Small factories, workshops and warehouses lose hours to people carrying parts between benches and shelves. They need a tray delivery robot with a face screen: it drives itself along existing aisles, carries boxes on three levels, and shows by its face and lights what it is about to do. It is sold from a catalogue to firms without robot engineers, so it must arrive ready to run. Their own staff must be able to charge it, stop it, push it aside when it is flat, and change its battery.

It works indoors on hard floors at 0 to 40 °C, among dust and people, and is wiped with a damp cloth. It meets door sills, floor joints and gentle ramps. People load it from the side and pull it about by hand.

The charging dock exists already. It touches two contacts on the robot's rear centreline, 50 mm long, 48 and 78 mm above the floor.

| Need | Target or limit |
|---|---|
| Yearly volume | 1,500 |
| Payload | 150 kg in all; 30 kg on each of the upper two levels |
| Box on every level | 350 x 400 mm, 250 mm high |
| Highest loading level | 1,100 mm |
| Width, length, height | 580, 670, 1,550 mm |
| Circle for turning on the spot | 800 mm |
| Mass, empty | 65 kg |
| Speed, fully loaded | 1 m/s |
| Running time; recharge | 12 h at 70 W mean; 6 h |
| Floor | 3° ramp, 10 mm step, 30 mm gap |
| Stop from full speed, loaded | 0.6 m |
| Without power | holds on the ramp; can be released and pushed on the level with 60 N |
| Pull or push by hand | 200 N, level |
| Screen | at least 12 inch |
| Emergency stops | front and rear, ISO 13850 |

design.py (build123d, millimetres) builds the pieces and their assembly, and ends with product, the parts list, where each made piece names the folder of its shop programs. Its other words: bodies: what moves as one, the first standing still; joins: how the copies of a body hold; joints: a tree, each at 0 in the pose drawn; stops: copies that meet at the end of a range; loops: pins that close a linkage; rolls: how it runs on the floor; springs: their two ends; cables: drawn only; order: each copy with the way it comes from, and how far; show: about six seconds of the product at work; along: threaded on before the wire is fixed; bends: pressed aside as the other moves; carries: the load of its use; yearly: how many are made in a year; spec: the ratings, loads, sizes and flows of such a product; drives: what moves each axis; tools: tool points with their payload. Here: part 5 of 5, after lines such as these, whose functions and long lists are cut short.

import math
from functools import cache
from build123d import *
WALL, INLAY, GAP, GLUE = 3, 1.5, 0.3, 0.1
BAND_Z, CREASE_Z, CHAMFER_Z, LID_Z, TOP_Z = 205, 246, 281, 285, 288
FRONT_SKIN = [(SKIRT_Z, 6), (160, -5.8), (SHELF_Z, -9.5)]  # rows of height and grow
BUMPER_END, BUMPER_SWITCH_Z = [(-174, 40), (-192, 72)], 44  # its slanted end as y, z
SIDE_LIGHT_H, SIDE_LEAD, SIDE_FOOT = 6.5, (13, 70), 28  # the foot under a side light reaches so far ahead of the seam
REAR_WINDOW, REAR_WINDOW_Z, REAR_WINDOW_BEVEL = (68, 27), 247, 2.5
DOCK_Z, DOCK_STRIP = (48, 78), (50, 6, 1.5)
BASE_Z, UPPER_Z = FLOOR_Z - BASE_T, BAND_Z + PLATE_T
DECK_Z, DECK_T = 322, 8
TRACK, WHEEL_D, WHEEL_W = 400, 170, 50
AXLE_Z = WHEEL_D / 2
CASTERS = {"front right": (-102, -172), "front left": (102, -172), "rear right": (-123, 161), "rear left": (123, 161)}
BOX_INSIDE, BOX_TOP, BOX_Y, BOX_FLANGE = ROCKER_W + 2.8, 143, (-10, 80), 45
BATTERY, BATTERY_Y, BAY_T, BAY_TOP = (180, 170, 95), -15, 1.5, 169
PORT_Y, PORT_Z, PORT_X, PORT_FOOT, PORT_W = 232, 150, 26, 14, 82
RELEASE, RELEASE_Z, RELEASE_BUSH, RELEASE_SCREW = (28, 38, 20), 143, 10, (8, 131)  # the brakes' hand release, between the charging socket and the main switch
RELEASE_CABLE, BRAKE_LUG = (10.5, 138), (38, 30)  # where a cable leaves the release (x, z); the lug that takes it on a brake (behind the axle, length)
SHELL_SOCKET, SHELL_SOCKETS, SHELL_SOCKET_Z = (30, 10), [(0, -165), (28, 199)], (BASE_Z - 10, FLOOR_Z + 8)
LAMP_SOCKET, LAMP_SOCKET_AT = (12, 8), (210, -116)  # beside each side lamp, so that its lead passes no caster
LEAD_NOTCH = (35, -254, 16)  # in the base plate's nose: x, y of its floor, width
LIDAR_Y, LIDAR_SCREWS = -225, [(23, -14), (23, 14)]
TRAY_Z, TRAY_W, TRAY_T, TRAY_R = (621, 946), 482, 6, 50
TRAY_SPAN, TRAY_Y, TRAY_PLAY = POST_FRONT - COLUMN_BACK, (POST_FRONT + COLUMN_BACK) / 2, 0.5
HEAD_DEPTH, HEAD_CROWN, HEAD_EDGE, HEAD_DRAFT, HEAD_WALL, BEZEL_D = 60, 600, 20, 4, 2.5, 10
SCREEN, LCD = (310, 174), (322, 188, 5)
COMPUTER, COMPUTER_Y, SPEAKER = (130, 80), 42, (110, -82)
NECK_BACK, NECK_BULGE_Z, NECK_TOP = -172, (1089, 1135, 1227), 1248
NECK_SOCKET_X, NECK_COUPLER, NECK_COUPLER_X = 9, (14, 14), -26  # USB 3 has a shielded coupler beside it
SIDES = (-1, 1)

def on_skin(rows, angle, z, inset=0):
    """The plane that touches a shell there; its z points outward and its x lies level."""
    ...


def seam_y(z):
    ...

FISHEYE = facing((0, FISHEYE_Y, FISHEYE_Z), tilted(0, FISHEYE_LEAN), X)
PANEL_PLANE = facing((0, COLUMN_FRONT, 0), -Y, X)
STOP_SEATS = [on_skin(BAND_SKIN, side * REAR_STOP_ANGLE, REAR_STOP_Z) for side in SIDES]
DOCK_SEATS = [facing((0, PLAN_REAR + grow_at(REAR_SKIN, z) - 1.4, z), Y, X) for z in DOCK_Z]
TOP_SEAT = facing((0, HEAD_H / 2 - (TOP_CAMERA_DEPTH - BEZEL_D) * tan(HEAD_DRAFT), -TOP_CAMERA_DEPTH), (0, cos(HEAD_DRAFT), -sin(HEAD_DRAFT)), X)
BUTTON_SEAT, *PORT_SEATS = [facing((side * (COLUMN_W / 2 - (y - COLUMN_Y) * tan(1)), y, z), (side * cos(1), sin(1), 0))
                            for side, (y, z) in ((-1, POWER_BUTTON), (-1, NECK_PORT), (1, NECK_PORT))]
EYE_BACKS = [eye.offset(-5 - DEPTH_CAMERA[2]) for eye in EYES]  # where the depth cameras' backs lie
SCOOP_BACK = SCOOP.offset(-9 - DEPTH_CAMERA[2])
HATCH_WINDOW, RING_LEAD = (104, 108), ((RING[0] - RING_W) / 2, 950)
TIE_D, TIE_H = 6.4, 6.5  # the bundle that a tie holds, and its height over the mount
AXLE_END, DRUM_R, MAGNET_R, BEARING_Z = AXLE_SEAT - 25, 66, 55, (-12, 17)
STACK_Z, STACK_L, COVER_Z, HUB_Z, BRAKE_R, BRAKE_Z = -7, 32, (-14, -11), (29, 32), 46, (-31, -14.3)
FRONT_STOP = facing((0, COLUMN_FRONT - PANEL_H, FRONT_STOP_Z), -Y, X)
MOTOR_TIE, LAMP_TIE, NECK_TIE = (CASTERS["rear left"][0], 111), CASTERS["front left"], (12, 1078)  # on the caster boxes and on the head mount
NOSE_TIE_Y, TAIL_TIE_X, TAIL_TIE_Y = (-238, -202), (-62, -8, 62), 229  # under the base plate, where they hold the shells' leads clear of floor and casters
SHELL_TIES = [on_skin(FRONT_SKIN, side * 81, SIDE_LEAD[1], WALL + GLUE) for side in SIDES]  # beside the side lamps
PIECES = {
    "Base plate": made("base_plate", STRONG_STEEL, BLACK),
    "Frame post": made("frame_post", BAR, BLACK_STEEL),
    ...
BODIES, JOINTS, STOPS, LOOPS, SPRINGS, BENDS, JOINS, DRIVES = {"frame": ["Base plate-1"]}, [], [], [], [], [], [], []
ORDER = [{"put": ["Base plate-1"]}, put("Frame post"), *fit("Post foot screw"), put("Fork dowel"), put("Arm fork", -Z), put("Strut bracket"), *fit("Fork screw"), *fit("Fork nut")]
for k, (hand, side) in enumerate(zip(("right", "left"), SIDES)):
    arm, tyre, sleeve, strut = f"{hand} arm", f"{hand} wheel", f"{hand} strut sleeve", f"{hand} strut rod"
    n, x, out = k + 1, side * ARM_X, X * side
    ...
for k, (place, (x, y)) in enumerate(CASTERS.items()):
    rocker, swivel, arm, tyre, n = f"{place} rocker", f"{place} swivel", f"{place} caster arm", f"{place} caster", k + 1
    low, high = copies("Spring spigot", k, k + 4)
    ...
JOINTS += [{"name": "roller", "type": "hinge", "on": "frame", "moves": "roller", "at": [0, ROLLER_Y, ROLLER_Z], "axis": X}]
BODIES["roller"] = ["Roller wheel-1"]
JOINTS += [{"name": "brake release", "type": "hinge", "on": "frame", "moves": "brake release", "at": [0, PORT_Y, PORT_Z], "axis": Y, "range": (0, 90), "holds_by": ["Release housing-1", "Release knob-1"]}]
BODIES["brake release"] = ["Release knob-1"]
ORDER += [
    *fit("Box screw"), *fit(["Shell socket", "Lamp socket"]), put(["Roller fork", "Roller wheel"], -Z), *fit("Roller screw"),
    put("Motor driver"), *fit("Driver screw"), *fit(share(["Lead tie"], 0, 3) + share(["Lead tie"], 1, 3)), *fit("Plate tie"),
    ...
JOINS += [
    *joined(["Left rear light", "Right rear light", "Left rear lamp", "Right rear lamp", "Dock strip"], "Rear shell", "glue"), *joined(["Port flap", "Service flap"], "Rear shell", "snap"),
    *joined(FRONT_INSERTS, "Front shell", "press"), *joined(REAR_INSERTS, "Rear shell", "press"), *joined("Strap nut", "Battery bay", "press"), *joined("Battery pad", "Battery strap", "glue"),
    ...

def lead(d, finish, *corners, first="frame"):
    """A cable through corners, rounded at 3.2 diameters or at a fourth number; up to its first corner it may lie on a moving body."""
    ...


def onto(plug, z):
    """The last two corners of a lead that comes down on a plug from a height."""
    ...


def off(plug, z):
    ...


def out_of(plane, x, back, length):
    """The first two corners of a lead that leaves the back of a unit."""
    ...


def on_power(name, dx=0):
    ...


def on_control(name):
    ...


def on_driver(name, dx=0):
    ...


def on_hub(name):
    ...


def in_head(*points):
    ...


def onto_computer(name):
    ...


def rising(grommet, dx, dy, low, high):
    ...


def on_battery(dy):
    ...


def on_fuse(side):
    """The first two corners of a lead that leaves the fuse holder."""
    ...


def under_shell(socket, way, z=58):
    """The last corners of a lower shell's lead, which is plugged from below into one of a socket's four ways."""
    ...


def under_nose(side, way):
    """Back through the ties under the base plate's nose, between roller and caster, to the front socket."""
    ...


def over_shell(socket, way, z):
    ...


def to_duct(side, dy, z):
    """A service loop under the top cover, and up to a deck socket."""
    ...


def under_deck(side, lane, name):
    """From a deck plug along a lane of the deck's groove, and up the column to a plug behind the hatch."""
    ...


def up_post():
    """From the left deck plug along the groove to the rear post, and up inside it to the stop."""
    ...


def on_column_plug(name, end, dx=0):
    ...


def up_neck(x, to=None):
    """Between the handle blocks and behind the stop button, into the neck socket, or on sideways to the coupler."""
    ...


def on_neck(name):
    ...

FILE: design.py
WIRE, RED, GREY_WIRE, LOOM_Z, POLE, NECK_LOOP_Z = "black rubber", "red rubber", "grey rubber", -46, 3.6, 1222
NECK_WAYS = {"data": NECK_COUPLER_X, **{name: NECK_SOCKET_X + 7 * (k - 2.5) for k, name in enumerate(["button", "right port", "neck", "power", "left port", "load sensor"])}}
TIED_Z, BOWDEN_R, RELEASE_TOP = BASE_Z - TIE_H, 45, (0, PORT_Y - BAY_T - RELEASE[2] / 2, RELEASE_Z + RELEASE[1] / 2)
TAG_X, TAG_Y = (DOCK_STRIP[0] - DOCK_STRIP[2]) / 2, [seat.origin.Y - 12 for seat in DOCK_SEATS]
CABLES = [
    lead(4, RED, *off(on_battery(12), 262), rising("ports", -4, 5, 150, 262)[1], *on_fuse(-1)[::-1]),
    lead(4, RED, *on_fuse(1), rising("ports", 4, 5, 150, 256)[1], *onto(on_power("battery", POLE), 256)),
    lead(4, WIRE, *off(on_battery(-12), 250), *onto(on_power("battery", -POLE), 250)),
    lead(3, GREY_WIRE, *off(on_battery(0), 244), *onto(on_control("battery"), 244)),
    *(lead(4, finish, *off(on_power("drives", dx), 250), *onto(on_driver("power", dx), 250)) for dx, finish in ((POLE, RED), (-POLE, WIRE))),
    lead(3.5, GREY_WIRE, *off(on_control("bus"), 246), (34, 150, 246), *onto(on_driver("bus"), 246)),
    lead(6, GREY_WIRE, *off(on_control("link"), 252), *onto(on_power("link"), 252)),
    lead(3, RED, (TAG_X, TAG_Y[1], DOCK_Z[1]), (TAG_X, 232, DOCK_Z[1]), (32, 216, 58), *under_shell(1, 2)),
    lead(3, WIRE, (-TAG_X, TAG_Y[0], DOCK_Z[0]), (-TAG_X, 232, DOCK_Z[0]), *under_shell(1, 1)),
    *(lead(3, finish, *over_shell(1, way, 125), *rising("rear", 8 * (way - 1.5), 7, 185, z), *onto(on_power("dock", dx), z)) for way, finish, dx, z in ((2, RED, -2.5, 258), (1, WIRE, 2.5, 262))),
    lead(5, WIRE, (-PORT_X, PORT_Y - 16, PORT_Z), (-PORT_X, 196, PORT_Z), *rising("ports", -6, -4, 185, 267), *onto(on_power("charger"), 267)),
    lead(4, WIRE, (PORT_X, PORT_Y - 17, PORT_Z), (PORT_X, 196, PORT_Z), *rising("ports", 6, -4, 185, 272), *onto(on_power("switch"), 272)),
    lead(3, WIRE, *off(RELEASE_TOP, 180), *rising("ports", 0, -4, 188, 242), *onto(on_power("release"), 242)),
    lead(3.5, WIRE, *off(on_power("hub"), 248), (52, -120, 248), *onto(on_hub("supply"), 248)),
    lead(3, WIRE, *off(on_control("USB"), 254), *onto(on_hub("control"), 254)),
    lead(3, WIRE, (0, LIDAR_Y, BAND_Z + 6), (0, LIDAR_Y, 222), (38, LIDAR_Y, 222), (38, -190, 246), *onto(on_hub("lidar"), 246)),
    lead(3.5, WIRE, *out_of(SCOOP_BACK, -30.5, 0, 12), *onto(on_hub("scoop"), 269)),
    lead(3, WIRE, (0, 240.8, REAR_WINDOW_Z), (0, 228, REAR_WINDOW_Z), (-10, 214, 277), *onto(on_hub("dock"), 277)),
    lead(3, WIRE, *out_of(FISHEYE, 0, WALL + 10, 15), (LEAD_NOTCH[0], -232, 125), (LEAD_NOTCH[0], LEAD_NOTCH[1] - 6, 108), *under_nose(1, 2)),
    lead(3, WIRE, *over_shell(0, 2, 135), *rising("front", 0, -6, 150, 250), *onto(on_hub("fisheye"), 250)),
    lead(2.5, WIRE, on_skin(FRONT_SKIN, 0, BUMPER_SWITCH_Z).offset(0.4).origin, (0, -265, BUMPER_SWITCH_Z), *under_nose(-1, 1)),
    lead(2.5, WIRE, *over_shell(0, 1, 130), *rising("front", 0, 5, 145, 240), *onto(on_control("bumper"), 240)),
    # From the base to the head: supply, stop loop with the power button's pair, and data
    lead(3.5, RED, *off(on_power("head"), 262), *to_duct(1, 3, 262)),
    lead(3.5, WIRE, *off(on_power("front stop"), 268), *to_duct(1, -3, 268)),
    lead(3, WIRE, *off(on_power("rear stop"), 274), *to_duct(1, -7.5, 274)), lead(3, WIRE, *up_post()),  # the rear post's stop takes the left plug's last four contacts
    lead(4, GREY_WIRE, *off(on_hub("head"), 262), (-60, 40, 262, 15), (-95, 40, 262, 15), *to_duct(-1, 0, 262)),
    lead(3.5, RED, *under_deck(1, 1.9, "power")), lead(3.5, WIRE, *under_deck(1, -1.9, "stop")), lead(4, GREY_WIRE, *under_deck(-1, 0, "data")),
    lead(3.5, RED, *off(on_column_plug("power", 1), 850), *up_neck(NECK_TIE[0])),
    lead(4, GREY_WIRE, *off(on_column_plug("data", 1), 850), *up_neck(-NECK_TIE[0], NECK_COUPLER_X)),
    lead(2.5, WIRE, *off(on_column_plug("stop", 1, -3), 850), *up_neck(-4)),
    lead(3, WIRE, *off(on_column_plug("stop", 1, 3), 850), (0, -219, 990, 60), *out_of(FRONT_STOP, 0, 33, 13)[::-1]),
    lead(2.5, WIRE, PANEL_PLANE.from_local_coords((*RING_LEAD, 2)), PANEL_PLANE.from_local_coords((*RING_LEAD, -14)), *up_neck(4)),
    *(lead(d, finish, *off(on_neck(name), 1180), *in_head((20 * way, -40, LOOM_Z)), *onto_computer(name))
      for d, finish, way, name in ((4, GREY_WIRE, -1, "data"), (4, WIRE, 0, "neck"), (3.5, RED, 1, "power"))),
    lead(2.5, WIRE, *out_of(BUTTON_SEAT, 0, 20, 14), (-44, -190, NECK_LOOP_Z - 8), *onto(on_neck("button"), NECK_LOOP_Z - 8)),
    lead(2.5, WIRE, (0, NECK_BACK - WALL - 10, 1203), (0, -195, 1203), (0, -203, NECK_LOOP_Z + 6), *onto(on_neck("load sensor"), NECK_LOOP_Z + 6)),
    lead(3, GREY_WIRE, *in_head((-110, 52, -HEAD_WALL - LCD[2]), (-110, 52, -40)), *onto_computer("display")),
    lead(1.6, WIRE, *in_head(*out_of(TOP_SEAT, 0, 12, 8), (0, 88, LOOM_Z)), *onto_computer("top camera")),
    lead(1.6, WIRE, *in_head((-66, 100, -HEAD_WALL - 5), (-66, 100, -40)), *onto_computer("face camera")),
]
for side, hand, eye, stop, port, tie in zip(SIDES, ("right", "left"), EYE_BACKS, STOP_SEATS, PORT_SEATS, SHELL_TIES):
    lamp_y, way, lamp_socket = seam_y(SIDE_LEAD[1]) - SIDE_LEAD[0], 3 * (side > 0), (side * LAMP_SOCKET_AT[0], LAMP_SOCKET_AT[1])
    lug, (exit_x, exit_z) = (side * (TRACK / 2 + BRAKE_Z[0] - 6), BRAKE_LUG[0]), RELEASE_CABLE
    tail_ties = [x for x in TAIL_TIE_X if x * side > 0]
    CABLES += [
        lead(6, WIRE, (side * (TRACK / 2 + AXLE_END), 0, AXLE_Z), (side * 120.5, 0, AXLE_Z), (side * 120.5, 25, 145),  # the motor's lead, with slack for the arm's full droop
             *((side * MOTOR_TIE[0], y, BOX_TOP + TIE_H) for y in (85, 146)), *onto(on_driver(f"{hand} motor"), BOX_TOP + TIE_H), first=f"{hand} arm"),
        lead(2.5, WIRE, *((side * x, 30, AXLE_Z + 22) for x in (TRACK / 2 + BRAKE_Z[0], 145)), (side * 135, -10, 175, 25), (side * 140, 40, 196), (side * 140, 40, 244),
             *onto(on_power(f"{hand} brake"), 244), first=f"{hand} arm"),
        lead(5, WIRE, (*lug, AXLE_Z + BRAKE_LUG[1] / 2), (*lug, 175, BOWDEN_R), (side * exit_x, 140, 150, BOWDEN_R), (side * exit_x, 195, exit_z, BOWDEN_R),
             (side * exit_x, PORT_Y - BAY_T - RELEASE[2], exit_z), first=f"{hand} arm"),  # the brake's Bowden cable
        lead(3.5, WIRE, *out_of(eye, -side * 30.5, 0, 25), *onto(on_hub(f"{hand} eye"), 255)),
        lead(3, WIRE, *out_of(stop, 0, 34, 16), *onto(on_power(f"{hand} stop"), 250)),
        lead(2.5, WIRE, (side * 100, 231.2, 168), (side * 100, 218, 168), (side * 100, 238, 110), (side * 100, 238, TIED_Z),
             (side * (TAIL_TIE_X[-1] + 14), TAIL_TIE_Y, TIED_Z), (min(tail_ties, key=abs) - side * 14, TAIL_TIE_Y, TIED_Z), *under_shell(1, way, 64)),
        lead(2.5, WIRE, *over_shell(1, way, 125), *rising("rear", side * 8, 1, 185, 240), *onto(on_power(f"{hand} lamp"), 240)),
        lead(2.5, WIRE, (side * 246.8, lamp_y, SIDE_LEAD[1]), *(tie.from_local_coords((side * along, 0, -TIE_H)) for along in (18, -18)), *onto((*lamp_socket, SHELL_SOCKET_Z[0]), 62)),
        lead(2.5, WIRE, *off((*lamp_socket, SHELL_SOCKET_Z[1]), BOX_TOP + TIE_H), *((side * (LAMP_TIE[0] + along), LAMP_TIE[1], BOX_TOP + TIE_H) for along in (20, -20)),
             *rising("front", side * 6, 0, BOX_TOP + TIE_H, 242 + 4 * side), *onto(on_control(f"{hand} lamp"), 242 + 4 * side)),
        lead(3, WIRE, *out_of(port, 0, 7.5, 36), (side * 40, -193, NECK_LOOP_Z), *onto(on_neck(f"{hand} port"), NECK_LOOP_Z)),
        lead(2.5, WIRE, *in_head((side * SPEAKER[0], SPEAKER[1] + 14, -22), (side * SPEAKER[0], -45, -22), (side * 90, 10, -42)), *onto_computer(f"{hand} speaker")),
        lead(2.5, WIRE, *in_head(*out_of(TOP_SEAT, side * 45, HEAD_WALL + 2, 14), (side * 45, 88, LOOM_Z)), *onto_computer(f"{hand} microphones")),
    ]

SWIVELS = [f"{place} swivel" for place in CASTERS]

product = {
    "name": "CarryBot tray delivery robot",
    "yearly": 1500,
    "pieces": PIECES,
    "bodies": BODIES,
    "joins": JOINS,
    "joints": JOINTS,
    "stops": STOPS,
    "loops": LOOPS,
    "springs": SPRINGS,
    "bends": BENDS,
    "drives": DRIVES,
    "tools": [{"on": "Deck-1", "at": [0, 0, DECK_Z], "payload_kg": 90}, *({"on": f"Tray-{k + 1}", "at": [0, TRAY_Y, z], "payload_kg": 30} for k, z in enumerate(TRAY_Z))],
    "rolls": {"along": [0, -1, 0], "wheels": [["right wheel", "Tyre-1"], ["left wheel", "Tyre-2"], *([f"{place} caster", f"Caster wheel-{k + 1}"] for k, place in enumerate(CASTERS))]},
    "carries": [{"on": ["Deck-1"], "newtons": 883}, {"on": ["Tray-1"], "newtons": 294}, {"on": ["Tray-2"], "newtons": 294}],
    "cables": CABLES,
    "order": ORDER,
    "show": [{"light": True, "seconds": 0.4}, {"move": {"roll": 700}, "seconds": 2.2}, {"move": dict.fromkeys(SWIVELS, 180), "seconds": 0.8}, {"move": {"roll": 0}, "seconds": 2.6}],
    "spec": {"size": [525, 600, 1377], "grams": 58000, "volts": 25.2, "watts": 70, "run_hours": 12},
}
